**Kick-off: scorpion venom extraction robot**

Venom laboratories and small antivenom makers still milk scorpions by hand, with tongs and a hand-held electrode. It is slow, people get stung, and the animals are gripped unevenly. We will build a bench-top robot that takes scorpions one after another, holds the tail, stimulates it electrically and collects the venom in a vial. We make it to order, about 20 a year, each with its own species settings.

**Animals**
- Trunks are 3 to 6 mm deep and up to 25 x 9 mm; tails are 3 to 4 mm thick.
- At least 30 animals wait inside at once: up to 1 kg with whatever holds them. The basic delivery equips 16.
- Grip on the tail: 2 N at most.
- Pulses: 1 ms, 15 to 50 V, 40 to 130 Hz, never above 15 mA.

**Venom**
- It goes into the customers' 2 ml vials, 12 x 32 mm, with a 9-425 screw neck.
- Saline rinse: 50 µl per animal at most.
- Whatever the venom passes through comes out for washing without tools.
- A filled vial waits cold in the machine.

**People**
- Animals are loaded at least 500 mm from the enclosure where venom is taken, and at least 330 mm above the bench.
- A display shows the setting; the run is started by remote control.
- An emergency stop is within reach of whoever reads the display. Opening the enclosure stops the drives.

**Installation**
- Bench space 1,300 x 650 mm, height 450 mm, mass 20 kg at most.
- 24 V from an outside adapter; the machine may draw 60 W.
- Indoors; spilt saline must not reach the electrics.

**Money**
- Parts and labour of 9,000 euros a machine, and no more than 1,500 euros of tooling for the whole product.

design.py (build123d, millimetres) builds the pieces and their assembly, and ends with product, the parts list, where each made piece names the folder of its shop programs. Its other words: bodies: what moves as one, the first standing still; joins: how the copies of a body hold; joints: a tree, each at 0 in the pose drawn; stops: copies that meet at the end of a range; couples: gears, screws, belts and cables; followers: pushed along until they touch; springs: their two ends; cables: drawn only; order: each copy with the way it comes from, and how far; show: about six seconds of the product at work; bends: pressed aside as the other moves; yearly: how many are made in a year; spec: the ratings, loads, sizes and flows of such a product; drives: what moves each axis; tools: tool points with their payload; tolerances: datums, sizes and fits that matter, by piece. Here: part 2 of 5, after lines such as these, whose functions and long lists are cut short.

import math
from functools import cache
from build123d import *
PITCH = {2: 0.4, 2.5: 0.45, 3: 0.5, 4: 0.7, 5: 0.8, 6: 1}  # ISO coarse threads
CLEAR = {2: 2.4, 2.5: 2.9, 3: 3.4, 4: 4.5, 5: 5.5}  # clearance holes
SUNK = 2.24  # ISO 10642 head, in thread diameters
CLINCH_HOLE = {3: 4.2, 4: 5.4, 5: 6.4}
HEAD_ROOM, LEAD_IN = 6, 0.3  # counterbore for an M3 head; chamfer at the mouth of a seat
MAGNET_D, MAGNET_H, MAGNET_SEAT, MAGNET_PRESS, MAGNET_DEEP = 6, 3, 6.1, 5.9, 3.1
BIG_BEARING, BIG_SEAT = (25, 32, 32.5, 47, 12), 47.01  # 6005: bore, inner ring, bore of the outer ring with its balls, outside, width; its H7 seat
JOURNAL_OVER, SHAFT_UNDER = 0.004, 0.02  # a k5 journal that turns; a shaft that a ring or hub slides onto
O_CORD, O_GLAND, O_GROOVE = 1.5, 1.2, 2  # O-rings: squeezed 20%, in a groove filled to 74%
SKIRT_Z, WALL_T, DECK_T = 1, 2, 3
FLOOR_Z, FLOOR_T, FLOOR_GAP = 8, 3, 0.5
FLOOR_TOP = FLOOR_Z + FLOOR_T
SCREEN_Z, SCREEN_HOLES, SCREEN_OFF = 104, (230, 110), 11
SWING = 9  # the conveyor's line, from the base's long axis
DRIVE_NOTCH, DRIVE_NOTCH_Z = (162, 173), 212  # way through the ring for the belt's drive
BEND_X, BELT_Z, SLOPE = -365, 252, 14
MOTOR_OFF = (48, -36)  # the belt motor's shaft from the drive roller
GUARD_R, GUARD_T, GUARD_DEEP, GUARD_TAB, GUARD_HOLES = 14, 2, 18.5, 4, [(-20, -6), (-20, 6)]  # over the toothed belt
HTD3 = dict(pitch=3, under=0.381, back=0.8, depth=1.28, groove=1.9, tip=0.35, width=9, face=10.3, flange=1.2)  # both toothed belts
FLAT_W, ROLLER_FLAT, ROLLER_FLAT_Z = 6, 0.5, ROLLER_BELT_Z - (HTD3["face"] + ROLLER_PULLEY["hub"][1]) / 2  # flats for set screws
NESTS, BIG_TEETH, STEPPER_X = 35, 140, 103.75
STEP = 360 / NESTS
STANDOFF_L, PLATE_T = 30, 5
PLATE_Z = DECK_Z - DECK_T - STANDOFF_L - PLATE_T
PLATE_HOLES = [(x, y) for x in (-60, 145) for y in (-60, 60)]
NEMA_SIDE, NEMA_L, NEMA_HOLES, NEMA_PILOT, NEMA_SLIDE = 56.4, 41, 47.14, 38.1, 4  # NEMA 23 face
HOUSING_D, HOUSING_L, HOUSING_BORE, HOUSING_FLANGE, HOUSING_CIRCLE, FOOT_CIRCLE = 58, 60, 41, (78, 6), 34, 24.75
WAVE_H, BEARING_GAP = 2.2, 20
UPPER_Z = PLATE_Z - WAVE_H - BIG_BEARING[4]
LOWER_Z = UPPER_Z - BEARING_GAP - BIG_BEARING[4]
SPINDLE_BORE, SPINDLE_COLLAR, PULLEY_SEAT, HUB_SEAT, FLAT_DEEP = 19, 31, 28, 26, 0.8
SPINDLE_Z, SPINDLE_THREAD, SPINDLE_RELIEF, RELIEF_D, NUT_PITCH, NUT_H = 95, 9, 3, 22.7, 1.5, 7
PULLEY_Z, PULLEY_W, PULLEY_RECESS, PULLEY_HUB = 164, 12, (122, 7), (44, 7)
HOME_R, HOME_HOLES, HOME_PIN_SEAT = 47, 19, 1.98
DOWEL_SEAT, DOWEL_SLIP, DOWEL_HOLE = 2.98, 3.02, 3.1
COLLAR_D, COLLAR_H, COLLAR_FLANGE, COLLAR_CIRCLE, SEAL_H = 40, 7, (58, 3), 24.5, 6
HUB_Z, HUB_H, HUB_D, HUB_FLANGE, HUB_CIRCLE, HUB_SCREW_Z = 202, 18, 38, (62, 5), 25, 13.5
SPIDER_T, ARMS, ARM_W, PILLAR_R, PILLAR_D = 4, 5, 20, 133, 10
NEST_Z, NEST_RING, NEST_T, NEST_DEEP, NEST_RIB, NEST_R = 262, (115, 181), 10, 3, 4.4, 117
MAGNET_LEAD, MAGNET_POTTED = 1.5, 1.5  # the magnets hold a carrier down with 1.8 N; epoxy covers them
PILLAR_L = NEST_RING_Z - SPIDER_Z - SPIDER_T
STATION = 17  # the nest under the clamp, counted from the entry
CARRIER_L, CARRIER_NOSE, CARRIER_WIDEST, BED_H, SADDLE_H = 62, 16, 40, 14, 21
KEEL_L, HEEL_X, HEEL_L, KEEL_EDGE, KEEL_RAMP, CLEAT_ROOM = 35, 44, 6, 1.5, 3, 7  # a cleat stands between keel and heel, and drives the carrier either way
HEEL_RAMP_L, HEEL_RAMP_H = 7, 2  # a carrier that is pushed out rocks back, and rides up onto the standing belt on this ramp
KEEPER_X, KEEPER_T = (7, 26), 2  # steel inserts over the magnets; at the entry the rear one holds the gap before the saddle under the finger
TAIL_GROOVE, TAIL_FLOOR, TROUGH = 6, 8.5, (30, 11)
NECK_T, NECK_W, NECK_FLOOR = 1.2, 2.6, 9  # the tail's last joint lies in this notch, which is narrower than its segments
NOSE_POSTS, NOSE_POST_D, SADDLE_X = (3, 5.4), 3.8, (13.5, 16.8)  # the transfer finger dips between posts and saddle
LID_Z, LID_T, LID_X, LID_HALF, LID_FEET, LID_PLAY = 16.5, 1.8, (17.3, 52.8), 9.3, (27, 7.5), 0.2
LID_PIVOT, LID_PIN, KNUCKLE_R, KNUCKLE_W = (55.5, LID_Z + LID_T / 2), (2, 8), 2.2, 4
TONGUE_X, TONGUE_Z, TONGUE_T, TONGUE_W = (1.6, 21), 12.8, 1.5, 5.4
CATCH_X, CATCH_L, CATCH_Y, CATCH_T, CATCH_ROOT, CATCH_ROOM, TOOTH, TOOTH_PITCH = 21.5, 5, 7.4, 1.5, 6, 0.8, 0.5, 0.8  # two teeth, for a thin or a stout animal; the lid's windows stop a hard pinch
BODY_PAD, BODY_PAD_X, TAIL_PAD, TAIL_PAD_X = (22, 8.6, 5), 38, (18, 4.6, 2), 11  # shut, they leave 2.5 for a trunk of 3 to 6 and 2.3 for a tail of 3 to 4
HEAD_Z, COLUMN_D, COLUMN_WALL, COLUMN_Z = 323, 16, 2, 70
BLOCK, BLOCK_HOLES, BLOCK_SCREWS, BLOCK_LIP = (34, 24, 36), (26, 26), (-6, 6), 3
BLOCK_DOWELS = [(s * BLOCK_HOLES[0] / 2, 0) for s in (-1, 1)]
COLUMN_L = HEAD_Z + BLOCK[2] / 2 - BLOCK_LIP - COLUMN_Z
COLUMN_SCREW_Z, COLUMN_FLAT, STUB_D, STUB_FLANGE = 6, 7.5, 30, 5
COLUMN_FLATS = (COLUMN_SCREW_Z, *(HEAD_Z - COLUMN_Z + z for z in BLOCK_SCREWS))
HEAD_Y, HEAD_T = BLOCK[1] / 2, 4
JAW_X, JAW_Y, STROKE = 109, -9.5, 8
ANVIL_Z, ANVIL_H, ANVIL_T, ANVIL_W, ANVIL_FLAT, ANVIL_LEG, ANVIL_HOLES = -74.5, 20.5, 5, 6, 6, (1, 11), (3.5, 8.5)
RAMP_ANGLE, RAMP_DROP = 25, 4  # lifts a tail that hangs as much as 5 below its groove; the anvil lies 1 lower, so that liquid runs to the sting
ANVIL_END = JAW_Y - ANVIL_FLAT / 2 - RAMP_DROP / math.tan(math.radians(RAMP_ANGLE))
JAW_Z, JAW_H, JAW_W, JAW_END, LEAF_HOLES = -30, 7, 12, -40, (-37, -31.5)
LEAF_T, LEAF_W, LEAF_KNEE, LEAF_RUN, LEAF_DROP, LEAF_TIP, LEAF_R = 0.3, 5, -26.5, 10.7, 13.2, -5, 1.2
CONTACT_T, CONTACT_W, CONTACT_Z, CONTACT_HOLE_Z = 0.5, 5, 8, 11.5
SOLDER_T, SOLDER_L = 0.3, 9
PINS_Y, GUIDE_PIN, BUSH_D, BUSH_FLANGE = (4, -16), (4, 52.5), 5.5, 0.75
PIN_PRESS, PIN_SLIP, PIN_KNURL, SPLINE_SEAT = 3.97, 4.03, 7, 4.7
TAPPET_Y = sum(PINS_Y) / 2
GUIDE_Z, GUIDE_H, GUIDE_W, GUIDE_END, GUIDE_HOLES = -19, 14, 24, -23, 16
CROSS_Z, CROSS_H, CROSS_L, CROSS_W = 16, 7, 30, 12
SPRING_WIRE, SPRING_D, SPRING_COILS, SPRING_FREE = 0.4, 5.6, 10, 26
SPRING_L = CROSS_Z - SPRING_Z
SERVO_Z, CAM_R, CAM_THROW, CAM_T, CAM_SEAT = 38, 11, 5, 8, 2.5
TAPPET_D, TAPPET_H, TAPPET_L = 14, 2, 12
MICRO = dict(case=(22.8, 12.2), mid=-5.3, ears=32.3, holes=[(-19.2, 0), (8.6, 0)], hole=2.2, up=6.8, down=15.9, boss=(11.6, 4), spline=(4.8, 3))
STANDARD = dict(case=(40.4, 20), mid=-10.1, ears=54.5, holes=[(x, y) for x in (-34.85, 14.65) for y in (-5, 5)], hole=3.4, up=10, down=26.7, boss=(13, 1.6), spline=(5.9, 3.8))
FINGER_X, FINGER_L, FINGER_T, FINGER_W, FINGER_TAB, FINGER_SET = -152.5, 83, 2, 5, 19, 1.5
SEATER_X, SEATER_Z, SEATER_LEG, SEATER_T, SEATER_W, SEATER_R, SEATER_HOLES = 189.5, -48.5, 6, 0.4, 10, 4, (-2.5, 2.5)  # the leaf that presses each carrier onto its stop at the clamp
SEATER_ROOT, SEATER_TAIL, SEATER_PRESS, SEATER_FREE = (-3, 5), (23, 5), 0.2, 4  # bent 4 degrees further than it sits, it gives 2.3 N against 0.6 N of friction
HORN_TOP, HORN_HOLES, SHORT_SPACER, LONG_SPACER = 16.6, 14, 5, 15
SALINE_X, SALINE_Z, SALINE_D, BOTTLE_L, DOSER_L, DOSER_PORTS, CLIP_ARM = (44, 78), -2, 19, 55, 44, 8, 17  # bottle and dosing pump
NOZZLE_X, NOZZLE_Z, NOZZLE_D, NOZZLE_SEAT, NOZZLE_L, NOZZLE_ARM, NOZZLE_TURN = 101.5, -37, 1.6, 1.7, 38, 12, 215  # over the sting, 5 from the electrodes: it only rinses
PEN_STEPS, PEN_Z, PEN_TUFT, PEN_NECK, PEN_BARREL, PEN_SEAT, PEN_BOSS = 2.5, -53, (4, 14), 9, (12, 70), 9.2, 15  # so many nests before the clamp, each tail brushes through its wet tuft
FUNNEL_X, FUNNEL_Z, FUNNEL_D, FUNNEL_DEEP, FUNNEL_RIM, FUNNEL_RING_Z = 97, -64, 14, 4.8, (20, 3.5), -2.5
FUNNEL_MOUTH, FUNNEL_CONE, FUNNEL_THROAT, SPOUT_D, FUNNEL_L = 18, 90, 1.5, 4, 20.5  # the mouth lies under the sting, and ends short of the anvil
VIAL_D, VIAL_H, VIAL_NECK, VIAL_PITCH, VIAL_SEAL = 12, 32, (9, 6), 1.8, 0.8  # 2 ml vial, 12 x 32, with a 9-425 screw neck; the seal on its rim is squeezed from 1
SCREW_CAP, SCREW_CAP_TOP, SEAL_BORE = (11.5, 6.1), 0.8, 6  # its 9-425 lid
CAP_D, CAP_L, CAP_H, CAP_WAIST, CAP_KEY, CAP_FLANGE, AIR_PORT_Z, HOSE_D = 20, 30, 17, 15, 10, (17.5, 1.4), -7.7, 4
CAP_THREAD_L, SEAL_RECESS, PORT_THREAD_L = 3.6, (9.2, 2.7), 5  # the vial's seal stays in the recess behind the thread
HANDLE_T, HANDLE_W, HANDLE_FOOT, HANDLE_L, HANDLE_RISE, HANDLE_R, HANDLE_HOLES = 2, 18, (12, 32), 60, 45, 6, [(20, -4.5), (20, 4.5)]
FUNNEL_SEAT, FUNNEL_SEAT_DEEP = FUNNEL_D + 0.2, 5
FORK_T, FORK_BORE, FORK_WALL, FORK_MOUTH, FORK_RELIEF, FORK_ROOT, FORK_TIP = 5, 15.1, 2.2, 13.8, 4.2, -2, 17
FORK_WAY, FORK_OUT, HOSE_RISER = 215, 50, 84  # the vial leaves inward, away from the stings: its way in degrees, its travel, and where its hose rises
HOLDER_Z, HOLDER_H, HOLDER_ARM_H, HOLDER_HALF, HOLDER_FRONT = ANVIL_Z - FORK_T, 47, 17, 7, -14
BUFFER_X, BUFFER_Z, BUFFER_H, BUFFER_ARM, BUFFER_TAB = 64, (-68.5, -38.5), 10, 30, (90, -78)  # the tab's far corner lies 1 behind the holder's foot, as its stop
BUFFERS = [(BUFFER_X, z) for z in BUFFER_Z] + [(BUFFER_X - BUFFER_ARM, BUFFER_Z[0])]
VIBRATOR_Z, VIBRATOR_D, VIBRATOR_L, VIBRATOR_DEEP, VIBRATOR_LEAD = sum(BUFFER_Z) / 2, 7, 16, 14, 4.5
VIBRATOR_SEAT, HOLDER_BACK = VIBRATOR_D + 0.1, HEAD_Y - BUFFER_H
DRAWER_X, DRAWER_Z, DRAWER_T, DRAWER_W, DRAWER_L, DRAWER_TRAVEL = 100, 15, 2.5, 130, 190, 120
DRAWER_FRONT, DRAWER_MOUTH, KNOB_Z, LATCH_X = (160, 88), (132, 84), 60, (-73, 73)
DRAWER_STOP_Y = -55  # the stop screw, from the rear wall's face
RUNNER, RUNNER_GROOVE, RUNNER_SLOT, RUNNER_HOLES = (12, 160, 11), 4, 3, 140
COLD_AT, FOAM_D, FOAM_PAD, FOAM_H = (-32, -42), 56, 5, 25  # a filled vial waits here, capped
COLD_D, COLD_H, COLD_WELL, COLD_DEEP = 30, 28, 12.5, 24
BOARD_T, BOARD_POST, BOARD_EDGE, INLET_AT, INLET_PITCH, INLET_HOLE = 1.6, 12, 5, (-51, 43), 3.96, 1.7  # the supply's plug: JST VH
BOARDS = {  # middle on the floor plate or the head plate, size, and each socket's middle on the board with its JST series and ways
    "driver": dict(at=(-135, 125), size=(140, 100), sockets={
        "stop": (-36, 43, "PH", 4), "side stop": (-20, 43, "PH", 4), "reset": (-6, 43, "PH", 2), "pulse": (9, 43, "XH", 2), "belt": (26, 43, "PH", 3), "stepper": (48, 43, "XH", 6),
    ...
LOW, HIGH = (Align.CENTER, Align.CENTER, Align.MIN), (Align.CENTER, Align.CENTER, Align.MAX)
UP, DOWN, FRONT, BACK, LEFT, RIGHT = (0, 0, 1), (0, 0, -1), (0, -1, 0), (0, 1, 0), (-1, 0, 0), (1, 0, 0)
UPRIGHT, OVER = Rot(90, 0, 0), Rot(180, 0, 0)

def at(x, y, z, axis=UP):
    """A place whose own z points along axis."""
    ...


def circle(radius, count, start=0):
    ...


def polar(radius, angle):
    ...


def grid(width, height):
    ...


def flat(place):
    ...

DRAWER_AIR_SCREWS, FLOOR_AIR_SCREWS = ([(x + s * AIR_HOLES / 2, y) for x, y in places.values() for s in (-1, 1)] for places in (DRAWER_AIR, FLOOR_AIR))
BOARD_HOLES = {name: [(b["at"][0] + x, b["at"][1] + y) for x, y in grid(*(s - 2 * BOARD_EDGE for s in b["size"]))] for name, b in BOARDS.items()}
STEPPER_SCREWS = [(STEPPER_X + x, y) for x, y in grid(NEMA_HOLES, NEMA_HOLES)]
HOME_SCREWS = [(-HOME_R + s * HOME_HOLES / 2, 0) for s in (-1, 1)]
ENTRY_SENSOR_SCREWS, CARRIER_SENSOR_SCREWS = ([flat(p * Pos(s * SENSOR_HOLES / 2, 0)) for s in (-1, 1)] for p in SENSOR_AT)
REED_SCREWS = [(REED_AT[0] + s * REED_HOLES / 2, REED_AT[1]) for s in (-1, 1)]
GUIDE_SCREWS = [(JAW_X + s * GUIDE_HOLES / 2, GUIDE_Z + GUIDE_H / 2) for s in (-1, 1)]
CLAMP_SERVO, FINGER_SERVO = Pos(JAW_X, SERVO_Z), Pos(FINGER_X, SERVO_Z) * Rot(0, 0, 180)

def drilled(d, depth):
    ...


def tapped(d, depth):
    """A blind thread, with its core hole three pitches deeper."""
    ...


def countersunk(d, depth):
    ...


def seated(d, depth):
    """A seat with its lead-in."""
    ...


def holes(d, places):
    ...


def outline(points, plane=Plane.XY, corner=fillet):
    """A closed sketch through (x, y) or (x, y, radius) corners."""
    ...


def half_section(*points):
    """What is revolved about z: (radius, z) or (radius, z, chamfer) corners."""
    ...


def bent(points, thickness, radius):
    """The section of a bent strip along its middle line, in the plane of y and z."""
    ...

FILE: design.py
def make_belt_guard():
    """From the drive roller's axis on the bracket's face; it slides in along the belt, over the ring's notch."""
    lean, low, outer = math.degrees(math.atan2(MOTOR_OFF[1], MOTOR_OFF[0])), DRIVE_NOTCH_Z + 1.5 - BELT_Z, GUARD_R + GUARD_T
    floor = Plane((0, low, 0), z_dir=BACK)
    with BuildPart() as guard:
        with BuildSketch() as plan:
            SlotCenterPoint(polar(50, lean), (0, 0), 2 * outer)
            split(bisect_by=floor)
            fillet(plan.vertices().sort_by(Axis.X)[-1], 1)
        extrude(amount=-GUARD_DEEP - GUARD_T)
        extrude(outline([(0, -11), (0, 11), (GUARD_HOLES[0][0] - 5, 11, 4), (GUARD_HOLES[0][0] - 5, -11, 4)]), amount=-GUARD_TAB)
        with BuildSketch():
            SlotCenterPoint(polar(50, lean), (0, 0), 2 * GUARD_R)
            with Locations((26, low)):  # blunts the lower wall's end
                Rectangle(10, 4, align=(Align.MIN, Align.CENTER))
        extrude(amount=-GUARD_DEEP, mode=Mode.SUBTRACT)
        with Locations(*GUARD_HOLES):
            drilled(CLEAR[3] + 0.2, GUARD_TAB)
    return guard.part


# ================================================================ A2: carousel
def make_drive_plate():
    (x0, y0), (x1, y1) = PLATE_HOLES[0], PLATE_HOLES[-1]
    with BuildPart() as plate:
        with BuildSketch():
            with Locations(((x0 + x1) / 2, 0)):
                RectangleRounded(x1 - x0 + 24, y1 - y0 + 24, 12)
            holes(39, [(0, 0)])  # its rim bears on the wave spring
            holes(CLEAR[5], PLATE_HOLES)
            holes(4, circle(HOUSING_CIRCLE, 4, 45))
            holes(3, HOME_SCREWS)
            with Locations((STEPPER_X, 0)):
                SlotCenterToCenter(NEMA_SLIDE, NEMA_PILOT + 0.4, mode=Mode.SUBTRACT)
            with Locations(*STEPPER_SCREWS):
                SlotCenterToCenter(NEMA_SLIDE, CLEAR[4], mode=Mode.SUBTRACT)
        extrude(amount=PLATE_T)
    return plate.part


def make_spindle_housing():
    seat, floor, (flange, thick) = BIG_SEAT / 2, LOWER_Z - PLATE_Z, HOUSING_FLANGE  # seat of two 6005 bearings, 47 H7: the upper one slides under its wave spring
    with BuildPart() as housing:
        revolve(half_section((seat, 0, 0.5), (flange / 2, 0, 0.5), (flange / 2, -thick), (HOUSING_D / 2, -thick), (HOUSING_D / 2, -HOUSING_L, 0.5),
                             (HOUSING_BORE / 2, -HOUSING_L), (HOUSING_BORE / 2, floor), (seat, floor)), Axis.Z)
        with Locations(*circle(HOUSING_CIRCLE, 4, 45)):
            drilled(CLEAR[4], thick)
        with Locations(*[at(x, y, -HOUSING_L, DOWN) for x, y in circle(FOOT_CIRCLE, 4, 45 + SWING)]):
            tapped(3, 8.5)
    return housing.part


PULLEY_WEB_Z = PULLEY_Z + PULLEY_RECESS[1]
PULLEY_SCREW_Z = PULLEY_Z + PULLEY_W + PULLEY_HUB[1] / 2
SPINDLE_FLATS = [(PULLEY_SEAT, PULLEY_SCREW_Z - SPINDLE_Z), (HUB_SEAT, HUB_Z + HUB_SCREW_Z - SPINDLE_Z)]


def make_spindle():
    screw, journal, relief, bore = BIG_BEARING[0] / 2, (BIG_BEARING[0] + JOURNAL_OVER) / 2, RELIEF_D / 2, SPINDLE_BORE / 2  # M25 x 1.5, and the journals of two 6005 bearings, 25 k5
    collar, pulley, hub, top = (z - SPINDLE_Z for z in (UPPER_Z + BIG_BEARING[4], PULLEY_WEB_Z, HUB_Z, HUB_Z + HUB_H))
    with BuildPart() as spindle:
        revolve(half_section((bore, 0), (screw, 0, 1), (screw, SPINDLE_THREAD), (relief, SPINDLE_THREAD), (relief, SPINDLE_THREAD + SPINDLE_RELIEF),
                             (journal, SPINDLE_THREAD + SPINDLE_RELIEF), (journal, collar), (SPINDLE_COLLAR / 2, collar), (SPINDLE_COLLAR / 2, pulley),
                             (PULLEY_SEAT / 2 - 0.01, pulley), (PULLEY_SEAT / 2 - 0.01, hub), (HUB_SEAT / 2 - 0.01, hub), (HUB_SEAT / 2 - 0.01, top, 0.5), (bore, top)), Axis.Z)
        for d, z in SPINDLE_FLATS:
            with Locations((d / 2, 0, z)):
                Box(2 * FLAT_DEEP, d, FLAT_W, mode=Mode.SUBTRACT)
    return spindle.part


def make_bearing_spacer():
    with BuildPart() as spacer:
        revolve(half_section((12.6, 0), (15, 0), (15, BEARING_GAP, 0.3), (12.6, BEARING_GAP)), Axis.Z)
    return spacer.part


def pitch_radius(teeth):
    return teeth * HTD3["pitch"] / (2 * math.pi)


def tip_radius(teeth):
    return pitch_radius(teeth) - HTD3["under"]


def tooth_gaps(teeth):
    """HTD 3M grooves: a round floor that runs out into the round tips of the teeth."""
    tip, floor, edge = tip_radius(teeth), HTD3["groove"] / 2, HTD3["tip"]
    low, high = tip - HTD3["depth"] + floor, tip - edge
    aside = math.degrees(math.acos((low ** 2 + high ** 2 - (floor + edge) ** 2) / (2 * low * high)))
    flank = Vector(low, 0) + (Vector(polar(high, aside)) - Vector(low, 0)) * floor / (floor + edge)
    with BuildSketch() as gap:
        with BuildLine():
            ThreePointArc((flank.X, -flank.Y), (low - floor, 0), flank)
            RadiusArc(flank, polar(tip, aside), -edge)
            Polyline(polar(tip, aside), polar(tip + 1, aside), polar(tip + 1, -aside), polar(tip, -aside))
            RadiusArc(polar(tip, -aside), (flank.X, -flank.Y), -edge)
        make_face()
    with BuildSketch() as sketch:
        with PolarLocations(0, teeth):
            add(gap.sketch)
    return sketch.sketch


def make_carousel_pulley():
    tip, (recess, deep), (hub, high) = tip_radius(BIG_TEETH), PULLEY_RECESS, PULLEY_HUB  # HTD 3M, 140 teeth
    with BuildPart() as pulley:
        revolve(half_section((recess / 2, 0), (tip, 0), (tip, PULLEY_W), (hub / 2, PULLEY_W), (hub / 2, PULLEY_W + high, 0.5),
                             (PULLEY_SEAT / 2, PULLEY_W + high), (PULLEY_SEAT / 2, deep, 0.4), (recess / 2, deep)), Axis.Z)
        extrude(tooth_gaps(BIG_TEETH), amount=PULLEY_W, mode=Mode.SUBTRACT)
        with Locations((0, HOME_R, PULLEY_W)):
            drilled(HOME_PIN_SEAT, PULLEY_W)
        with Locations(at(hub / 2, 0, PULLEY_W + high / 2, RIGHT)):
            drilled(4, hub / 2)
    return pulley.part


def make_deck_collar():
    (flange, thick), bore = COLLAR_FLANGE, PULLEY_SEAT / 2 + 1.5
    with BuildPart() as collar:
        revolve(half_section((bore, 0), (flange / 2, 0), (flange / 2, thick), (COLLAR_D / 2, thick), (COLLAR_D / 2, COLLAR_H, 0.5), (bore, COLLAR_H)), Axis.Z)
        with Locations(*[(x, y, thick) for x, y in circle(COLLAR_CIRCLE, 3)]):
            drilled(CLEAR[3], thick)
    return collar.part


def make_carousel_hub():
    flange, thick = HUB_FLANGE
    with BuildPart() as hub:
        revolve(half_section((HUB_SEAT / 2, 0, 0.3), (flange / 2, 0, 0.5), (flange / 2, thick), (HUB_D / 2 - 0.02, thick), (HUB_D / 2 - 0.02, HUB_H, 0.5), (HUB_SEAT / 2, HUB_H)), Axis.Z)
        with Locations(*[(x, y, thick) for x, y in circle(HUB_CIRCLE, 4, 45)]):
            drilled(4, thick)
        with Locations((-HUB_CIRCLE, 0, thick)):
            drilled(DOWEL_SEAT, thick)
        with Locations(at(HUB_D / 2, 0, HUB_SCREW_Z, RIGHT)):
            drilled(4, HUB_D / 2)
    return hub.part


def make_spider():
    with BuildPart() as spider:
        with BuildSketch() as plan:
            with PolarLocations(PILLAR_R / 2, ARMS, 180):
                SlotCenterToCenter(PILLAR_R, ARM_W)
            Circle(HUB_FLANGE[0] / 2 + 4)
            fillet([v for v in plan.vertices() if math.hypot(v.X, v.Y) < PILLAR_R / 2], 10)
            holes(HUB_D, [(0, 0)])
            holes(CLEAR[4], circle(HUB_CIRCLE, 4, 45) + circle(PILLAR_R, ARMS, 180))
            holes(DOWEL_HOLE, [(-HUB_CIRCLE, 0)])
        extrude(amount=SPIDER_T)
    return spider.part


def make_pillar():
    with BuildPart() as pillar:
        revolve(half_section((0, 0), (PILLAR_D / 2, 0, 0.3), (PILLAR_D / 2, PILLAR_L, 0.3), (0, PILLAR_L)), Axis.Z)
        with Locations(Pos(0, 0, PILLAR_L), OVER):
            tapped(4, 11)
    return pillar.part


def nest_plan():
    """One tapered nest along +x, open outward."""
    half = lambda r: r * math.tan(math.radians(STEP / 2)) - NEST_RIB / 2
    stop, mouth = NEST_R - 0.1, NEST_RING[1] + 8
    return outline([(stop, -half(stop), 3.2), (mouth, -half(mouth)), (mouth, half(mouth)), (stop, half(stop), 3.2)])


def make_nest_ring():
    floor = NEST_T - NEST_DEEP
    with BuildPart() as ring:
        with BuildSketch():
            Circle(NEST_RING[1])
            Circle(NEST_RING[0], mode=Mode.SUBTRACT)
        extrude(amount=NEST_T)
        with BuildSketch(Plane.XY.offset(floor)):
            with PolarLocations(0, NESTS, 180):
                add(nest_plan())
        extrude(amount=NEST_DEEP, mode=Mode.SUBTRACT)
        with Locations(*[(x, y, floor) for k in KEEPER_X for x, y in circle(NEST_R + k - MAGNET_LEAD, NESTS, 180)]):
            drilled(MAGNET_SEAT, MAGNET_H + MAGNET_POTTED)
        with Locations(*[(x, y, floor) for x, y in circle(PILLAR_R, ARMS, 180)]):
            countersunk(4, floor)
    return ring.part


def make_carrier():
    """The animal is laid on its back in the trough with tongs, and the lid is pressed shut; only the last 16 mm of its tail stand out of the nose."""
    nose, (front, rear), neck = CARRIER_NOSE / 2, SADDLE_X, NECK_W / 2
    wide = nose + CARRIER_WIDEST * math.tan(math.radians(STEP / 2))
    side = [(0, KEEL_EDGE), (KEEL_EDGE, 0), (KEEL_L - KEEL_RAMP, 0), (KEEL_L, KEEL_EDGE), (KEEL_L, CLEAT_ROOM, 1), (HEEL_X, CLEAT_ROOM, 1), (HEEL_X, KEEL_EDGE), (HEEL_X + HEEL_L, KEEL_EDGE),
            (HEEL_X + HEEL_L + HEEL_RAMP_L, KEEL_EDGE + HEEL_RAMP_H), (CARRIER_L, BED_H - 3), (CARRIER_L, BED_H), (rear, BED_H), (rear, SADDLE_H, 1), (front, SADDLE_H), (front, BED_H), (0, BED_H)]
    notch = [(neck, NECK_FLOOR, 1.2), (neck, BED_H - 2), (TAIL_GROOVE / 2 - 0.5, BED_H)]
    inner, first = CATCH_Y - CATCH_T, LID_Z + LID_T + 0.05
    teeth = [(CATCH_Y + out, first + k * TOOTH_PITCH) for k in (0, 1) for out in (0, TOOTH)]
    catch = [(inner, SADDLE_H), (inner, CATCH_ROOT + 1), (inner - 0.5, CATCH_ROOT), (CATCH_Y + 0.5, CATCH_ROOT), (CATCH_Y, CATCH_ROOT + 1), *teeth, (CATCH_Y, first + 2 * TOOTH_PITCH), (CATCH_Y, SADDLE_H)]
    with BuildPart() as carrier:
        extrude(outline([(0, -nose, 3.5), (CARRIER_WIDEST + 1, -wide, 10), (CARRIER_L, -3, 2), (CARRIER_L, 3, 2), (CARRIER_WIDEST + 1, wide, 10), (0, nose, 3.5)]), amount=SADDLE_H)
        extrude(outline(side, Plane.XZ), amount=2 * wide, both=True, mode=Mode.INTERSECT)
        with BuildSketch(Plane.YZ.offset(NECK_T)):  # groove for the tail
            with Locations((0, TAIL_FLOOR + SADDLE_H / 2)):
                SlotOverall(SADDLE_H, TAIL_GROOVE, rotation=90)
        extrude(amount=CARRIER_WIDEST - 10, mode=Mode.SUBTRACT)
        extrude(outline(notch + [(-y, *rest) for y, *rest in notch[::-1]], Plane.YZ), amount=NECK_T, mode=Mode.SUBTRACT)
        with BuildSketch(Plane.XY.offset(BED_H + 0.5)):  # trough for the body
            with Locations((BODY_PAD_X, 0)):
                SlotOverall(*TROUGH)
                Rectangle(*TROUGH, align=(Align.CENTER, Align.MIN), mode=Mode.INTERSECT)
        revolve(axis=Axis((0, 0, BED_H + 0.5), RIGHT), mode=Mode.SUBTRACT)
        with Locations(*[(NOSE_POSTS[0], s * NOSE_POSTS[1], BED_H) for s in (-1, 1)]):
            Cylinder(NOSE_POST_D / 2, SADDLE_H - BED_H, align=LOW)
        for s in (-1, 1):  # the catches, which are pinched together to open the lid, and the ears of its hinge
            with Locations((CATCH_X, s * (inner - CATCH_ROOM + nose / 2), CATCH_ROOT)):
                Box(CATCH_L + 1.6, nose, BED_H, align=LOW, mode=Mode.SUBTRACT)
            extrude(outline([(s * y, z) for y, z in catch], Plane.YZ.offset(CATCH_X)), amount=CATCH_L / 2, both=True)
            with BuildSketch(Plane.XZ.offset(s * LID_PIN[1] / 2)):
                with Locations(LID_PIVOT):
                    Circle(KNUCKLE_R)
                    Rectangle(2 * KNUCKLE_R, LID_PIVOT[1] - BED_H, align=(Align.CENTER, Align.MAX))
                holes(LID_PIN[0] + 0.1, [LID_PIVOT])
            extrude(amount=s * (KNUCKLE_W / 2 + LID_PLAY - LID_PIN[1] / 2))
        with Locations(*[at(x, 0, 0, DOWN) for x in KEEPER_X]):
            drilled(MAGNET_D + 0.3, KEEPER_T + 0.1)
    return carrier.part


def make_keeper():
    with BuildPart() as keeper:
        Cylinder(MAGNET_D / 2, KEEPER_T, align=LOW)
    return keeper.part


def make_carrier_lid():
    """Hinged at the heel, far from the sting: its plate covers trunk and pincers, its tongue roofs the tail, and a pawl in each window takes a catch."""
    (front, rear), (tip, root), top = LID_X, TONGUE_X, LID_Z + LID_T
    inner, outer = CATCH_Y - CATCH_T - CATCH_ROOM, CATCH_Y + TOOTH + 0.1
    plan = [(front, LID_HALF, 1), (HEEL_X, LID_HALF, 6), (rear, KNUCKLE_W + 1, 1), (rear, KNUCKLE_W / 2), (LID_PIVOT[0], KNUCKLE_W / 2)]
    window = [(inner, LID_Z), (outer, LID_Z), (outer, top - TOOTH_PITCH), (CATCH_Y + 0.05, top), (inner, top)]
    with BuildPart() as lid:
        extrude(outline(plan + [(x, -y, *r) for x, y, *r in plan[::-1]], Plane.XY.offset(LID_Z)), amount=LID_T)
        extrude(outline([(tip, TONGUE_Z), (root, TONGUE_Z), (root, LID_Z), (front, LID_Z), (front, TONGUE_Z + TONGUE_T, 0.5), (tip, TONGUE_Z + TONGUE_T, 0.8)], Plane.XZ), amount=TONGUE_W / 2, both=True)
        for s in (-1, 1):
            extrude(outline([(s * y, z) for y, z in window], Plane.YZ.offset(CATCH_X)), amount=CATCH_L / 2 + 2 * LID_PLAY, both=True, mode=Mode.SUBTRACT)
            with Locations((LID_FEET[0], s * LID_FEET[1], BED_H)):
                Cylinder(1, LID_Z - BED_H, align=LOW)
        with Locations(at(LID_PIVOT[0], 0, LID_PIVOT[1], BACK)):
            Cylinder(KNUCKLE_R, KNUCKLE_W)
            Cylinder((LID_PIN[0] + LID_PLAY) / 2, KNUCKLE_W, mode=Mode.SUBTRACT)
    return lid.part


def lid_pad(length, width, thickness):
    with BuildPart() as pad:
        with BuildSketch():
            RectangleRounded(length, width, 2)
        extrude(amount=thickness)
    return pad.part


def make_body_pad():
    return lid_pad(*BODY_PAD)


def make_tail_pad():
    return lid_pad(*TAIL_PAD)


# ================================================================ fixed head: A3, A4 and the transfer finger
COLUMN_BORE = COLUMN_D + 0.1
STUB_TOP = PLATE_Z - HOUSING_L - COLUMN_Z


def make_column_foot():
    """Closes the housing and holds the column; z = 0 is the shoulder that the column stands on."""
    bore, pilot = COLUMN_BORE / 2, HOUSING_BORE / 2 - 0.03
    with BuildPart() as foot:
        revolve(half_section((COLUMN_D / 2 - COLUMN_WALL, -3, 0.8), (STUB_D / 2, -3, 0.5), (STUB_D / 2, STUB_TOP - STUB_FLANGE), (HOUSING_D / 2, STUB_TOP - STUB_FLANGE), (HOUSING_D / 2, STUB_TOP),
                             (pilot, STUB_TOP), (pilot, STUB_TOP + 3, 0.5), (bore, STUB_TOP + 3, 0.5), (bore, 0), (COLUMN_D / 2 - COLUMN_WALL, 0)), Axis.Z)
        with Locations(*[(x, y, STUB_TOP) for x, y in circle(FOOT_CIRCLE, 4, 45)]):
            drilled(CLEAR[3], STUB_FLANGE)
        with Locations(at(-STUB_D / 2, 0, COLUMN_SCREW_Z, LEFT)):
            drilled(4, STUB_D / 2)
    return foot.part


def make_column():
    with BuildPart() as column:
        with BuildSketch():
            Circle(COLUMN_D / 2)
            Circle(COLUMN_D / 2 - COLUMN_WALL, mode=Mode.SUBTRACT)
        extrude(amount=COLUMN_L)
        with Locations(*[(-COLUMN_FLAT, 0, z) for z in COLUMN_FLATS]):  # flats for the set screws, which clock the head
            Box(1, COLUMN_D, FLAT_W, align=(Align.MAX, Align.CENTER, Align.CENTER), mode=Mode.SUBTRACT)
    return column.part


def make_head_block():
    with BuildPart() as block:
        with BuildSketch():
            RectangleRounded(*BLOCK[:2], 1)
            holes(COLUMN_D - 2 * COLUMN_WALL, [(0, 0)])
        extrude(amount=BLOCK[2] / 2, both=True)
        with Locations(at(0, 0, -BLOCK[2] / 2, DOWN)):
            seated(COLUMN_BORE, BLOCK[2] - BLOCK_LIP)
        with Locations((0, 0, BLOCK[2] / 2)):
            seated(COLUMN_D - 2 * COLUMN_WALL, BLOCK_LIP)
        with Locations(*[at(x, HEAD_Y, z, BACK) for x, z in grid(*BLOCK_HOLES)]):
            tapped(3, 8)
        with Locations(*[at(x, HEAD_Y, z, BACK) for x, z in BLOCK_DOWELS]):
            drilled(DOWEL_SEAT, BLOCK[1])
        with Locations(*[at(-BLOCK[0] / 2, 0, z, LEFT) for z in BLOCK_SCREWS]):
            drilled(4, BLOCK[0] / 2)
    return block.part


def make_head_plate():
    """Two dowels set it on the block; the carriers pass under it, between the buffers' tab and the seating spring's leg."""
    (edge, foot), (x, z), leg, toe = BUFFER_TAB, BUFFERS[2], SEATER_X - SEATER_LEG, SEATER_Z - SEATER_W / 2 - 2
    tab = [(BUFFER_X - 11, -30, 6), (BUFFER_X - 9, z + 8, 5), (x - 8, z + 8, 5), (x - 8, foot, 5), (edge, foot, 2), (edge, -30, 6)]
    with BuildPart() as plate:
        with BuildSketch():
            add(outline([(-196, -8, 4), (-138, -16, 6), (-128, -30, 4), *tab, (leg, -30, 3), (leg, toe, 1.5), (SEATER_X, toe, 1.5), (SEATER_X, -14, 6),
                         (169, 10, 6), (169, 67, 4), (138, 67, 4), (132, 46, 5), (84, 46, 4), (66, 26, 10), (-98, 26, 10), (-108, 50, 4), (-174, 50, 6), (-196, 10, 10)]))
            for place, servo, d in ((CLAMP_SERVO, MICRO, 2), (FINGER_SERVO, STANDARD, 3)):
                (long, wide), (x, y) = servo["case"], flat(place * Pos(servo["mid"], 0))
                with Locations((x, y - wide / 2 - 0.3)):  # open to the top edge: a servo drops in with its lead
                    RectangleRounded(long + 0.6, 2 * wide, 0.5, align=(Align.CENTER, Align.MIN), mode=Mode.SUBTRACT)
                holes(d, [flat(place * Pos(p)) for p in servo["holes"]])
            holes(CLEAR[3], grid(*BLOCK_HOLES) + GUIDE_SCREWS)
            holes(DOWEL_SLIP, BLOCK_DOWELS)
            holes(CLEAR[4], BUFFERS)
            holes(CLINCH_HOLE[3], BOARD_HOLES["head"])
            holes(3, ENTRY_SENSOR_SCREWS + CARRIER_SENSOR_SCREWS + REED_SCREWS)
            holes(4, [(x - CLIP_ARM, SALINE_Z) for x in SALINE_X])
        extrude(amount=-HEAD_T)
        with Locations(*[at(SEATER_X, SEATER_Z + up, -HEAD_T / 2, RIGHT) for up in SEATER_HOLES]):
            drilled(2, SEATER_LEG)
    return plate.part


STATION_ANGLE = 180 + STATION * STEP
HEEL_AT = Vector(polar(NEST_R + CARRIER_L - SEATER_PRESS, STATION_ANGLE))
SEATER_NOSE = Vector(HEAD_Y + HEAD_T / 2 - HEEL_AT.Y, HEEL_AT.X - SEATER_X)
SEATER_LINE = [*[(y, SEATER_T / 2) for y in SEATER_ROOT], *[(p.X, p.Y) for p in (SEATER_NOSE, SEATER_NOSE + SEATER_TAIL)]]


def make_seating_spring():
    """Its tail gathers a heel that stands as much as 5 too far out; both flanks are ramps, so that the carousel may turn either way."""
    with BuildPart() as leaf:
        extrude(bent(SEATER_LINE, SEATER_T, SEATER_R), amount=SEATER_W / 2, both=True)
        with Locations(*[(x, 0, SEATER_T) for x in SEATER_HOLES]):
            drilled(CLEAR[2], SEATER_T)
    return leaf.part


ANVIL_TOP = [(ANVIL_LEG[1], ANVIL_H - RAMP_DROP), (JAW_Y + ANVIL_FLAT / 2, ANVIL_H), (JAW_Y - ANVIL_FLAT / 2, ANVIL_H), (ANVIL_END, ANVIL_H - RAMP_DROP)]

def make_lower_jaw():
    """An anvil with a ramp each way; its leg stands on the funnel holder, so that the sting is shaken too."""
    (near, far), under = ANVIL_LEG, ANVIL_H - ANVIL_T
    with BuildPart() as jaw:
        extrude(outline([(near, 0), (far, 0), *[(y, z, 0.6) for y, z in ANVIL_TOP[:-1]], ANVIL_TOP[-1], (ANVIL_END, under), (near, under, 2.2)], Plane.YZ), amount=ANVIL_W / 2, both=True)
        with Locations(*[at(0, y, 0, DOWN) for y in ANVIL_HOLES]):
            tapped(2.5, 8)
        with Locations(at(0, far, CONTACT_HOLE_Z, BACK)):
            tapped(2, 6.5)
    return jaw.part


CONTACT_Y, CONTACT_LIFT = ANVIL_LEG[1] + CONTACT_T / 2, CONTACT_T / 2 / math.cos(math.radians(RAMP_ANGLE))
CONTACT_LINE = [(CONTACT_Y, CONTACT_Z), *[(CONTACT_Y if k == 0 else y, z + CONTACT_LIFT) for k, (y, z) in enumerate(ANVIL_TOP)]]


def make_lower_electrode():
    """Covers both ramps; its screw and tag lie low on the leg, out of the way of tails and funnel."""
    with BuildPart() as strip:
        extrude(bent(CONTACT_LINE, CONTACT_T, CONTACT_T), amount=CONTACT_W / 2, both=True)
        with Locations(at(0, ANVIL_LEG[1] + CONTACT_T, CONTACT_HOLE_Z, BACK)):
            drilled(CLEAR[2], CONTACT_T)
    return strip.part


def make_upper_jaw():
    with BuildPart() as jaw:
        with BuildSketch():
            with Locations((0, (JAW_END + HEAD_Y - 2) / 2)):
                RectangleRounded(JAW_W, HEAD_Y - 2 - JAW_END, 2)
            holes(PIN_PRESS, [(0, y) for y in PINS_Y])
            holes(2, [(0, y) for y in LEAF_HOLES])
        extrude(amount=JAW_H)
    return jaw.part


def make_guide_pin():
    """Knurled where it is pressed into the upper jaw."""
    d, length = GUIDE_PIN
    with BuildPart() as pin:
        revolve(half_section((0, 0), (d / 2, 0, 0.4), (d / 2, length, 0.4), (0, length)), Axis.Z)
    return pin.part


LEAF_LINE = [(JAW_END, -LEAF_T / 2), (LEAF_KNEE, -LEAF_T / 2), (LEAF_KNEE + LEAF_RUN, -LEAF_T / 2 - LEAF_DROP), (LEAF_TIP, -LEAF_T / 2 - LEAF_DROP)]


def make_upper_electrode():
    """A leaf whose slope lays a raised tail down; closed to 2 mm, it grips a tail of 3 to 4 mm with 0.7 to 1.4 N."""
    with BuildPart() as leaf:
        extrude(bent(LEAF_LINE, LEAF_T, LEAF_R), amount=LEAF_W / 2, both=True)
        with Locations(*[(0, y, 0) for y in LEAF_HOLES]):
            drilled(CLEAR[2], LEAF_T)
    return leaf.part


PEN_AT = Vector(polar(JAW_X, STATION_ANGLE - PEN_STEPS * STEP))


def make_guide_block():
    """Its arm carries the wetting pen."""
    pen, half, boss = PEN_AT - (JAW_X, 0), GUIDE_W / 2, PEN_BOSS / 2
    with BuildPart() as block:
        with BuildSketch():
            add(outline([(half, HEAD_Y, 1), (-half, HEAD_Y, 1), (-half, GUIDE_END, 6), (pen.X - boss, pen.Y + 2, 6), (pen.X - boss, pen.Y - boss, 6), (pen.X + boss, pen.Y - boss, 6), (half, GUIDE_END, 6)]))
            holes(BUSH_D, [(0, y) for y in PINS_Y])  # H7 seats of the flanged bushes
            holes(NOZZLE_SEAT, [(NOZZLE_X - JAW_X, JAW_Y)])
            holes(PEN_SEAT, [pen])
        extrude(amount=GUIDE_H)
        with Locations(*[at(x - JAW_X, HEAD_Y, GUIDE_H / 2, BACK) for x, _ in GUIDE_SCREWS]):
            tapped(3, 8)
    return block.part


def make_crosshead():
    with BuildPart() as head:
        with BuildSketch():
            with Locations((0, TAPPET_Y)):
                RectangleRounded(CROSS_W, CROSS_L, 2)
            holes(PIN_SLIP, [(0, y) for y in PINS_Y])
            holes(4, [(0, TAPPET_Y)])
        extrude(amount=CROSS_H)
        with Locations(*[at(CROSS_W / 2, y, CROSS_H / 2, RIGHT) for y in PINS_Y]):
            drilled(3, CROSS_W / 2)
    return head.part


def make_tappet():
    """The screw that sets the jaws' least gap; the cam runs on its head."""
    with BuildPart() as tappet:
        revolve(half_section((0, 0), (TAPPET_D / 2, 0), (TAPPET_D / 2, -TAPPET_H), (2, -TAPPET_H), (2, -TAPPET_H - TAPPET_L, 0.5), (0, -TAPPET_H - TAPPET_L)), Axis.Z)
    return tappet.part


def make_return_spring():
    with BuildPart() as spring:
        Cylinder(SPRING_D / 2, SPRING_L, align=LOW)
        Cylinder(SPRING_D / 2 - SPRING_WIRE, SPRING_L, align=LOW, mode=Mode.SUBTRACT)
    return spring.part


def make_clamp_cam():
    with BuildPart() as cam:
        with BuildSketch():
            with Locations((0, CAM_THROW)):
                Circle(CAM_R)
            holes(CLEAR[2], [(0, 0)])
        extrude(amount=CAM_T)
        with Locations(OVER):
            drilled(SPLINE_SEAT, CAM_SEAT)  # pressed onto the servo's 21-tooth spline
    return cam.part


def finger_arm():
    """From the servo's axis, down to where the bend starts; its slots set how deep it dips."""
    half, low = FINGER_W / 2, 2 * FINGER_T - FINGER_L
    with BuildSketch() as sketch:
        add(outline([(-9, 0), (-half, low + 6), (-half, low), (half, low), (half, low + 6), (9, 0)]))
        Circle(14)
        with Locations(*circle(HORN_HOLES / 2, 2, 90)):
            SlotCenterToCenter(2 * FINGER_SET, CLEAR[3], rotation=90, mode=Mode.SUBTRACT)
    return sketch.sketch


def make_transfer_finger():
    """Its bent tab lies across the carrier's whole width, between posts and saddle and above the lid's tongue."""
    t = FINGER_T
    with BuildPart() as finger:
        extrude(finger_arm(), amount=t)
        with BuildSketch(Plane.YZ):
            with Locations((2 * t - FINGER_L, -t)):
                Circle(2 * t)
                Circle(t, mode=Mode.SUBTRACT)
                Rectangle(2 * t, 2 * t, align=(Align.MAX, Align.MIN), mode=Mode.INTERSECT)
            with Locations((-FINGER_L, -t)):
                Rectangle(t, FINGER_TAB - t, align=(Align.MIN, Align.MAX))
        extrude(amount=FINGER_W / 2, both=True)
    return finger.part


FORK = Pos(FUNNEL_X, JAW_Y) * Rot(0, 0, FORK_WAY)
VIBRATOR_SCREW = Vector(BUFFER_X - HOLDER_HALF, HOLDER_BACK - VIBRATOR_DEEP / 2, VIBRATOR_Z - HOLDER_Z)


def fork_plan():
    """The holder's foot: a sprung fork for the vial's cap, and behind it the seat of the lower jaw."""
    outer, mouth, turn = FORK_BORE / 2 + FORK_WALL, FORK_MOUTH / 2, math.radians(FORK_WAY)
    left, right, arm, seat = BUFFER_X - HOLDER_HALF, BUFFER_X + HOLDER_HALF, BUFFERS[2][0] - HOLDER_HALF, JAW_X + ANVIL_W / 2
    fork = lambda along, across: flat(FORK * Pos(along, across))
    meets = lambda x, across: fork((x - FUNNEL_X + across * math.sin(turn)) / math.cos(turn), across)
    relief = [(*fork(FORK_ROOT - FORK_RELIEF / 2, across), FORK_RELIEF / 2 - 0.05) for across in (-outer - FORK_RELIEF, -outer)]
    flare = [(CAP_KEY, mouth), (FORK_TIP - 3, mouth), (FORK_TIP, mouth + 1.2), (FORK_TIP + 1, mouth + 1.2)]
    with BuildSketch() as plan:
        add(outline([(arm, HOLDER_BACK, 2), (arm, HOLDER_FRONT, 2), (right, HOLDER_FRONT, 2), (*meets(right, -outer - FORK_RELIEF), 2.1), *relief,
                     (*fork(FORK_TIP, -outer), 0.6), (*fork(FORK_TIP, outer), 0.6), (*meets(seat, outer), 12), (seat, ANVIL_LEG[1], 2), (left, ANVIL_LEG[1], 2), (left, HOLDER_BACK, 2.1)]))
        with Locations(FORK):
            add(outline(flare + [(x, -y) for x, y in flare[::-1]]), mode=Mode.SUBTRACT)
            with Locations((CAP_KEY / 2, 0)):
                SlotCenterToCenter(CAP_KEY, FORK_BORE, mode=Mode.SUBTRACT)
    return plan.sketch


def make_funnel_holder():
    """Hangs on three rubber buffers in a triangle, which keep the anvil within 0.2 of its place; the vibrator lies between the upright two."""
    with BuildPart() as holder:
        extrude(fork_plan(), amount=FORK_T, dir=UP)
        for length, height in ((BUFFER_ARM, HOLDER_ARM_H), (0, HOLDER_H)):
            with BuildSketch():
                with Locations((BUFFER_X + HOLDER_HALF, HOLDER_BACK)):
                    RectangleRounded(length + 2 * HOLDER_HALF, HOLDER_BACK - HOLDER_FRONT, 2, align=Align.MAX)
            extrude(amount=height)
        with Locations(*[(JAW_X, y, FORK_T) for y in ANVIL_HOLES]):
            drilled(CLEAR[2.5], FORK_T)
        with Locations(*[at(x, HOLDER_BACK, z - HOLDER_Z, BACK) for x, z in BUFFERS]):
            tapped(4, 11.5)
        with Locations(at(BUFFER_X, HOLDER_BACK, VIBRATOR_Z - HOLDER_Z, BACK)):
            drilled(VIBRATOR_SEAT, VIBRATOR_DEEP)
            drilled(VIBRATOR_LEAD, HOLDER_BACK - HOLDER_FRONT)
        with Locations(at(*VIBRATOR_SCREW, LEFT)):
            drilled(3, HOLDER_HALF)
    return holder.part


FUNNEL_GROOVE = FUNNEL_SEAT - 2 * O_GLAND


def make_funnel():
    """Its spout ends inside the vial, 32 mm under the sting; an O-ring seals it in the cap, and it pulls out to be washed."""
    (rim, high), body, groove, throat = FUNNEL_RIM, FUNNEL_D / 2, FUNNEL_GROOVE / 2, FUNNEL_THROAT / 2
    deep, (upper, lower) = (FUNNEL_MOUTH / 2 - throat) / math.tan(math.radians(FUNNEL_CONE / 2)), (FUNNEL_RING_Z + s * O_GROOVE / 2 for s in (1, -1))
    with BuildPart() as funnel:
        revolve(half_section((FUNNEL_MOUTH / 2, high), (rim / 2, high), (rim / 2, 0), (body, 0), (body, upper), (groove, upper), (groove, lower), (body, lower), (body, -FUNNEL_DEEP, LEAD_IN),
                             (SPOUT_D / 2, -FUNNEL_DEEP), (SPOUT_D / 2, -FUNNEL_L, 0.8), (throat, -FUNNEL_L), (throat, high - deep)), Axis.Z)
    return funnel.part


CAP_SHOULDER, CAP_CORE, SEAL_Z = FUNNEL_Z - ANVIL_Z, VIAL_NECK[0] - VIAL_PITCH, CAP_THREAD_L + SEAL_RECESS[1] - CAP_H


def make_vial_cap():
    """Takes the funnel above and the vial below, and air is drawn off between them; its long waist snaps into the holder's fork, which keys it."""
    flange, thick = CAP_FLANGE
    with BuildPart() as cap:
        with BuildSketch() as plan:
            Circle(CAP_D / 2)
            Rectangle(CAP_L, CAP_D, align=(Align.MIN, Align.CENTER))
            fillet(plan.vertices().group_by(Axis.X)[-1], 2)
        extrude(amount=-CAP_SHOULDER)
        for width, height in ((CAP_WAIST, CAP_H - CAP_SHOULDER), (flange, thick)):
            with BuildSketch(Plane.XY.offset(-CAP_H)):
                with Locations((CAP_KEY / 2, 0)):
                    SlotCenterToCenter(CAP_KEY, width)
            extrude(amount=height)
        seated(FUNNEL_SEAT, FUNNEL_SEAT_DEEP)
        drilled(CAP_CORE, CAP_H)
        with Locations(at(0, 0, -CAP_H, DOWN)):  # 9-425 thread
            drilled(VIAL_NECK[0], CAP_THREAD_L)
        with Locations((0, 0, SEAL_Z)):
            drilled(*SEAL_RECESS)
        with Locations(*HANDLE_HOLES):
            tapped(3, 7)
        with Locations(at(CAP_L, 0, AIR_PORT_Z, RIGHT)):
            drilled(3, PORT_THREAD_L)
            drilled(3 - PITCH[3], CAP_L)
    return cap.part


HANDLE_LINE = [*[(y, HANDLE_T / 2) for y in HANDLE_FOOT], flat(Pos(HANDLE_FOOT[1], HANDLE_T / 2) * Pos(polar(HANDLE_L, HANDLE_RISE)))]


def make_vial_handle():
    """Cap, funnel and vial are drawn out and lifted by it; its end lies 38 inside the circle of the stings and 30 above it."""
    with BuildPart() as handle:
        extrude(bent(HANDLE_LINE, HANDLE_T, HANDLE_T), amount=HANDLE_W / 2, both=True)
        fillet(handle.faces().sort_by(Axis.Y)[-1].edges().group_by(SortBy.LENGTH)[0], HANDLE_R)
        with Locations(*[(x, y, HANDLE_T) for y, x in HANDLE_HOLES]):
            drilled(CLEAR[3], HANDLE_T)
    return handle.part


# ================================================================ service drawer
def drawer_floor():
    with BuildSketch() as sketch:
        add(outline([(-DRAWER_W / 2, -DRAWER_T), (-DRAWER_W / 2, -DRAWER_L, 3), (DRAWER_W / 2, -DRAWER_L, 3), (DRAWER_W / 2, -DRAWER_T)]))
        with Locations((0, DRAWER_STOP_Y - DRAWER_TRAVEL / 2 + 1)):
            SlotCenterToCenter(DRAWER_TRAVEL + 1, 5, rotation=90, mode=Mode.SUBTRACT)
    return sketch.sketch


def drawer_front():
    half, start = DRAWER_FRONT[0] / 2, 2 * DRAWER_T
    with BuildSketch() as sketch:
        add(outline([(-DRAWER_W / 2, start), (DRAWER_W / 2, start), (half, start + 15, 4), (half, DRAWER_FRONT[1], 4), (-half, DRAWER_FRONT[1], 4), (-half, start + 15, 4)]))
        holes(CLEAR[4], [(0, KNOB_Z - DRAWER_Z)])
        holes(MAGNET_SEAT + 0.2, [(x, KNOB_Z - DRAWER_Z) for x in LATCH_X])
    return sketch.sketch


def make_drawer():
    t = DRAWER_T
    with BuildPart() as drawer:
        extrude(drawer_floor(), amount=t)
        extrude(Plane.XZ * drawer_front(), amount=-t)
        with BuildSketch(Plane.YZ):
            with Locations((-t, 2 * t)):
                Circle(2 * t)
                Circle(t, mode=Mode.SUBTRACT)
                Rectangle(2 * t, 2 * t, align=(Align.MIN, Align.MAX), mode=Mode.INTERSECT)
        extrude(amount=DRAWER_W / 2, both=True)
        with Locations(*[(x, y, t) for x, y in DRAWER_AIR_SCREWS]):
            drilled(3, t)
    return drawer.part


def make_drawer_runner():
    wide, long, high = RUNNER
    with BuildPart() as runner:
        Box(wide, long, high, align=(Align.MIN, Align.CENTER, Align.MIN))
        with Locations((0, 0, DRAWER_Z - FLOOR_TOP)):
            Box(RUNNER_GROOVE, long, RUNNER_SLOT, align=(Align.MIN, Align.CENTER, Align.MIN), mode=Mode.SUBTRACT)
        with Locations(*[((wide + RUNNER_GROOVE) / 2, s * RUNNER_HOLES / 2, high) for s in (-1, 1)]):
            drilled(CLEAR[3], high)
    return runner.part


def make_foam_pad():
    with BuildPart() as pad:
        with BuildSketch():
            Circle(FOAM_D / 2)
        extrude(amount=FOAM_PAD)
    return pad.part


def make_foam_jacket():
    with BuildPart() as jacket:
        with BuildSketch():
            Circle(FOAM_D / 2)
            Circle(COLD_D / 2 - 0.5, mode=Mode.SUBTRACT)
        extrude(amount=FOAM_H)
    return jacket.part


def make_cold_block():
    well = COLD_WELL / 2
    with BuildPart() as block:
        revolve(half_section((0, 0), (COLD_D / 2, 0), (COLD_D / 2, COLD_H, 1), (well, COLD_H), (well, COLD_H - COLD_DEEP), (0, COLD_H - COLD_DEEP)), Axis.Z)
    return block.part


# ================================================================ circuit boards
def board(name, legs=()):
    size = BOARDS[name]["size"]
    with BuildPart() as part:
        with BuildSketch():
            Rectangle(*size)
            holes(3.2, grid(*(s - 2 * BOARD_EDGE for s in size)))
            if legs:
                holes(INLET_HOLE, legs)
        extrude(amount=BOARD_T)
    return part.part


def make_driver_board():
    return board("driver", [Vector(INLET_AT) + Vector(p) for p in INLET_PINS])


def make_controller_board():
    return board("controller")


def make_pulse_board():
    return board("pulse")


def make_head_board():
    return board("head")


# ================================================================ standard parts
HEADS = {"ISO4762": {2: (3.8, 2), 2.5: (4.5, 2.5), 3: (5.5, 3), 4: (7, 4), 5: (8.5, 5)}, "ISO7380": {3: (5.7, 1.65), 4: (7.6, 2.2), 5: (9.5, 2.75)}}


def hex_socket(d, top, depth):
    with BuildSketch(Plane.XY.offset(top - depth)) as key:
        RegularPolygon(0.32 * d, 6, major_radius=False)
    return extrude(key.sketch, amount=depth, mode=Mode.PRIVATE)


@cache
def cap_screw(d, length):
    wide, high = HEADS["ISO4762"][d]
    with BuildPart() as screw:
        revolve(half_section((0, -length), (d / 2, -length, 0.12 * d), (d / 2, 0), (wide / 2, 0), (wide / 2, high, 0.08 * d), (0, high)), Axis.Z)
        add(hex_socket(d, high, high / 2), mode=Mode.SUBTRACT)
    return screw.part


@cache
def button_screw(d, length):
    wide, high = HEADS["ISO7380"][d]
    with BuildPart() as screw:
        with BuildSketch(Plane.XZ):
            with BuildLine():
                Polyline((0.2 * wide, high), (0, high), (0, -length), (d / 2, -length), (d / 2, 0), (wide / 2, 0), (wide / 2, 0.15 * high))
                RadiusArc((wide / 2, 0.15 * high), (0.2 * wide, high), -0.55 * wide)
            make_face()
        revolve(axis=Axis.Z)
        add(hex_socket(d, high, 0.6 * high), mode=Mode.SUBTRACT)
    return screw.part


@cache
def sunk_screw(d, length):
    with BuildPart() as screw:
        revolve(half_section((0, -length), (d / 2, -length, 0.1 * d), (d / 2, (d - SUNK * d) / 2), (SUNK * d / 2, 0), (0, 0)), Axis.Z)
        add(hex_socket(d, 0, 0.44 * d), mode=Mode.SUBTRACT)
    return screw.part


@cache
def set_screw(d, length):
    with BuildPart() as screw:
        revolve(half_section((0, -length), (d / 2, -length, 0.12 * d), (d / 2, 0), (0, 0)), Axis.Z)
        add(hex_socket(0.8 * d, 0, 0.39 * length), mode=Mode.SUBTRACT)
    return screw.part


@cache
def nut(d, flats, high):
    with BuildPart() as part:
        with BuildSketch():
            RegularPolygon(flats / 2, 6, major_radius=False)
            Circle(d / 2, mode=Mode.SUBTRACT)
        extrude(amount=high)
    return part.part


@cache
def sleeve(bore, outside, high):
    with BuildPart() as part:
        with BuildSketch():
            Circle(outside / 2)
            Circle(bore / 2, mode=Mode.SUBTRACT)
        extrude(amount=high)
    return part.part


@cache
def dowel(d, length, edge):
    with BuildPart() as pin:
        revolve(half_section((0, 0), (d / 2, 0, edge), (d / 2, length, edge), (0, length)), Axis.Z)
    return pin.part


@cache
def turned(*points):
    with BuildPart() as part:
        revolve(half_section(*points), Axis.Z)
    return part.part


def clinch_nut(d, outside):
    shank = CLINCH_HOLE[d] / 2
    return turned((d / 2, -0.9), (shank, -0.9), (shank, 0), (outside / 2, 0), (outside / 2, 2), (d / 2, 2))


def inner_ring(size):
    return sleeve(size[0], size[1], size[4])


def outer_ring(size):
    return turned((size[2] / 2, 0), (size[3] / 2, 0, 0.3), (size[3] / 2, size[4], 0.3), (size[2] / 2, size[4]))


def make_magnet():
    return dowel(MAGNET_D, MAGNET_H, 0.15)


@cache
def o_ring(bore):
    with BuildPart() as ring:
        Torus((bore + O_CORD) / 2, O_CORD / 2)
    return ring.part


def make_lock_nut():
    with BuildPart() as part:
        add(nut(4, 7, 3.2))
        add(turned((2, 3.2), (3.3, 3.2), (3.3, 5, 0.5), (2, 5)))
    return part.part


BARB_L = 8


def make_hose_barb():
    with BuildPart() as barb_:
        add(nut(1.6, 5, 2.5))
        add(turned((0.8, -4), (1.5, -4), (1.5, 2.5), (1.2, 2.5), (1.2, 5), (1.6, 5), (1.1, BARB_L), (0.8, BARB_L)))
    return barb_.part


def make_solder_tag():
    with BuildPart() as tag_:
        with BuildSketch():
            Circle(2.1)
            with Locations((SOLDER_L / 2, 0)):
                SlotOverall(SOLDER_L, 2.2)
            holes(2.2, [(0, 0)])
            holes(1, [(SOLDER_L - 1.1, 0)])
        extrude(amount=SOLDER_T)
    return tag_.part


def cable_tie(bundle):
    with BuildPart() as tie:
        with BuildSketch():
            Circle(bundle / 2 + 1)
            Circle(bundle / 2, mode=Mode.SUBTRACT)
        extrude(amount=1.25, both=True)
        with Locations((0, bundle / 2, 0)):
            Box(5, 3.6, 4.7, align=(Align.CENTER, Align.MIN, Align.CENTER))
    return tie.part


def make_deck_standoff():
    with BuildPart() as standoff:
        with BuildSketch():
            RegularPolygon(4, 6, major_radius=False)
        extrude(amount=STANDOFF_L)
        with Locations(Pos(0, 0, STANDOFF_L), OVER):
            drilled(5, 12)
    return standoff.part


def make_spindle_nut():
    with BuildPart() as part:
        revolve(half_section((12.5, 0), (19, 0, 0.5), (19, NUT_H - 1.7), (16, NUT_H), (12.5, NUT_H)), Axis.Z)
        with PolarLocations(19, 4):
            Box(4, 5, NUT_H, align=LOW, mode=Mode.SUBTRACT)
    return part.part


def make_screen_pillar():
    return turned((0, 0), (6.5, 0), (6.5, 1.2), (3, 1.2), (3, SCREEN_OFF, 0.3), (1.5, SCREEN_OFF), (1.5, 3), (0, 3))


def make_rubber_foot():
    return turned((1.65, 0), (7.5, 0), (6.25, -FLOOR_Z, 0.5), (3.4, -FLOOR_Z), (3.4, -2.2), (1.65, -2.2))


def make_grommet():
    return turned((4, 2, 0.4), (8, 2, 0.8), (8, 0), (6, 0), (6, -DECK_T), (6.8, -DECK_T), (6, -DECK_T - 3), (4, -DECK_T - 3, 0.4))


def make_wave_washer():
    wave = (WAVE_H - 0.6) / 2
    rim = lambda r: Edge.make_spline([(x, y, wave + wave * math.cos(3 * math.atan2(y, x))) for x, y in circle(r, 36)], periodic=True)
    with BuildPart() as washer:
        extrude(Face.make_surface_from_curves(rim(19.6), rim(23.3)), amount=0.6, dir=UP)
    return washer.part


def make_v_ring():
    bore, lip = PULLEY_SEAT / 2 - 0.45, -0.4  # stretched onto the spindle, with its lip pressed on the collar
    return turned((bore, SEAL_H), (bore, 2), (bore + 2, 2), (bore + 4.2, lip), (bore + 5.6, lip), (bore + 3.4, 2.6), (bore + 4.4, 2.6), (bore + 4.4, SEAL_H, 1))


def make_guide_bush():
    bore = GUIDE_PIN[0] / 2 + 0.02
    return turned((bore, BUSH_FLANGE), (4.75, BUSH_FLANGE), (4.75, 0), (BUSH_D / 2, 0), (BUSH_D / 2, BUSH_FLANGE - 6, 0.3), (bore, BUSH_FLANGE - 6))


def make_buffer_plate():
    return turned((0, 1), (5, 1), (5, 0), (2, 0), (2, -10, 0.4), (0, -10))


def make_buffer_rubber():
    return turned((0, 1), (5, 1), (4.6, BUFFER_H / 2), (5, BUFFER_H - 1), (0, BUFFER_H - 1))


def make_vial():
    neck, high = VIAL_NECK
    return turned((0, 0), (VIAL_D / 2, 0, 0.6), (VIAL_D / 2, VIAL_H - high, 1), (neck / 2, VIAL_H - high), (neck / 2, VIAL_H), (neck / 2 - 1.2, VIAL_H),
                  (neck / 2 - 1.2, VIAL_H - high - 1), (VIAL_D / 2 - 1, VIAL_H - high - 2), (VIAL_D / 2 - 1, 1), (0, 1))


def make_vial_lid():
    (d, high), bore = SCREW_CAP, VIAL_NECK[0] / 2
    return turned((0, 0), (d / 2, 0, LEAD_IN), (d / 2, -high), (bore, -high), (bore, -SCREW_CAP_TOP), (0, -SCREW_CAP_TOP))


def make_wetting_pen():
    """Its barrel holds the saline, and its tuft gives off only a film; it hangs by its shoulder."""
    (tuft, long), (barrel, high), shoulder = PEN_TUFT, PEN_BARREL, GUIDE_Z + GUIDE_H - PEN_Z
    return turned((0, 0), (0.5, 0), (tuft / 2, long / 2), (tuft / 2, long), (3, long), (PEN_NECK / 2, long + 8), (PEN_NECK / 2, shoulder), (barrel / 2, shoulder), (barrel / 2, shoulder + high, 1.5), (0, shoulder + high))


def make_saline_bottle():
    """With a dip tube to its floor, and a port on its cap."""
    r, top = SALINE_D / 2, BOTTLE_L / 2
    return turned((0, -top), (r, -top, 1), (r, top - 10, 2), (7, top - 10), (7, top, 0.6), (1, top), (1, top + 5), (0.5, top + 5), (0.5, 2 - top), (1, 2 - top),
                  (1, top - 13), (r - 0.8, top - 13), (r - 0.8, 1 - top), (0, 1 - top))


def make_dosing_pump():
    with BuildPart() as pump:
        add(turned((0, -DOSER_L / 2), (SALINE_D / 2, -DOSER_L / 2, 0.6), (SALINE_D / 2, DOSER_L / 2, 0.6), (0, DOSER_L / 2)))
        with Locations(*[(x, y, DOSER_L / 2) for x, y in circle(DOSER_PORTS / 2, 2)]):
            Cylinder(1, 6, align=LOW)
    return pump.part


def make_saline_nozzle():
    with BuildPart() as nozzle:
        with BuildLine():
            FilletPolyline((0, 0, 0), (0, 0, NOZZLE_L), (NOZZLE_ARM, 0, NOZZLE_L), radius=4)
        with BuildSketch():
            Circle(NOZZLE_D / 2)
            Circle(0.25, mode=Mode.SUBTRACT)
        sweep()
    return nozzle.part
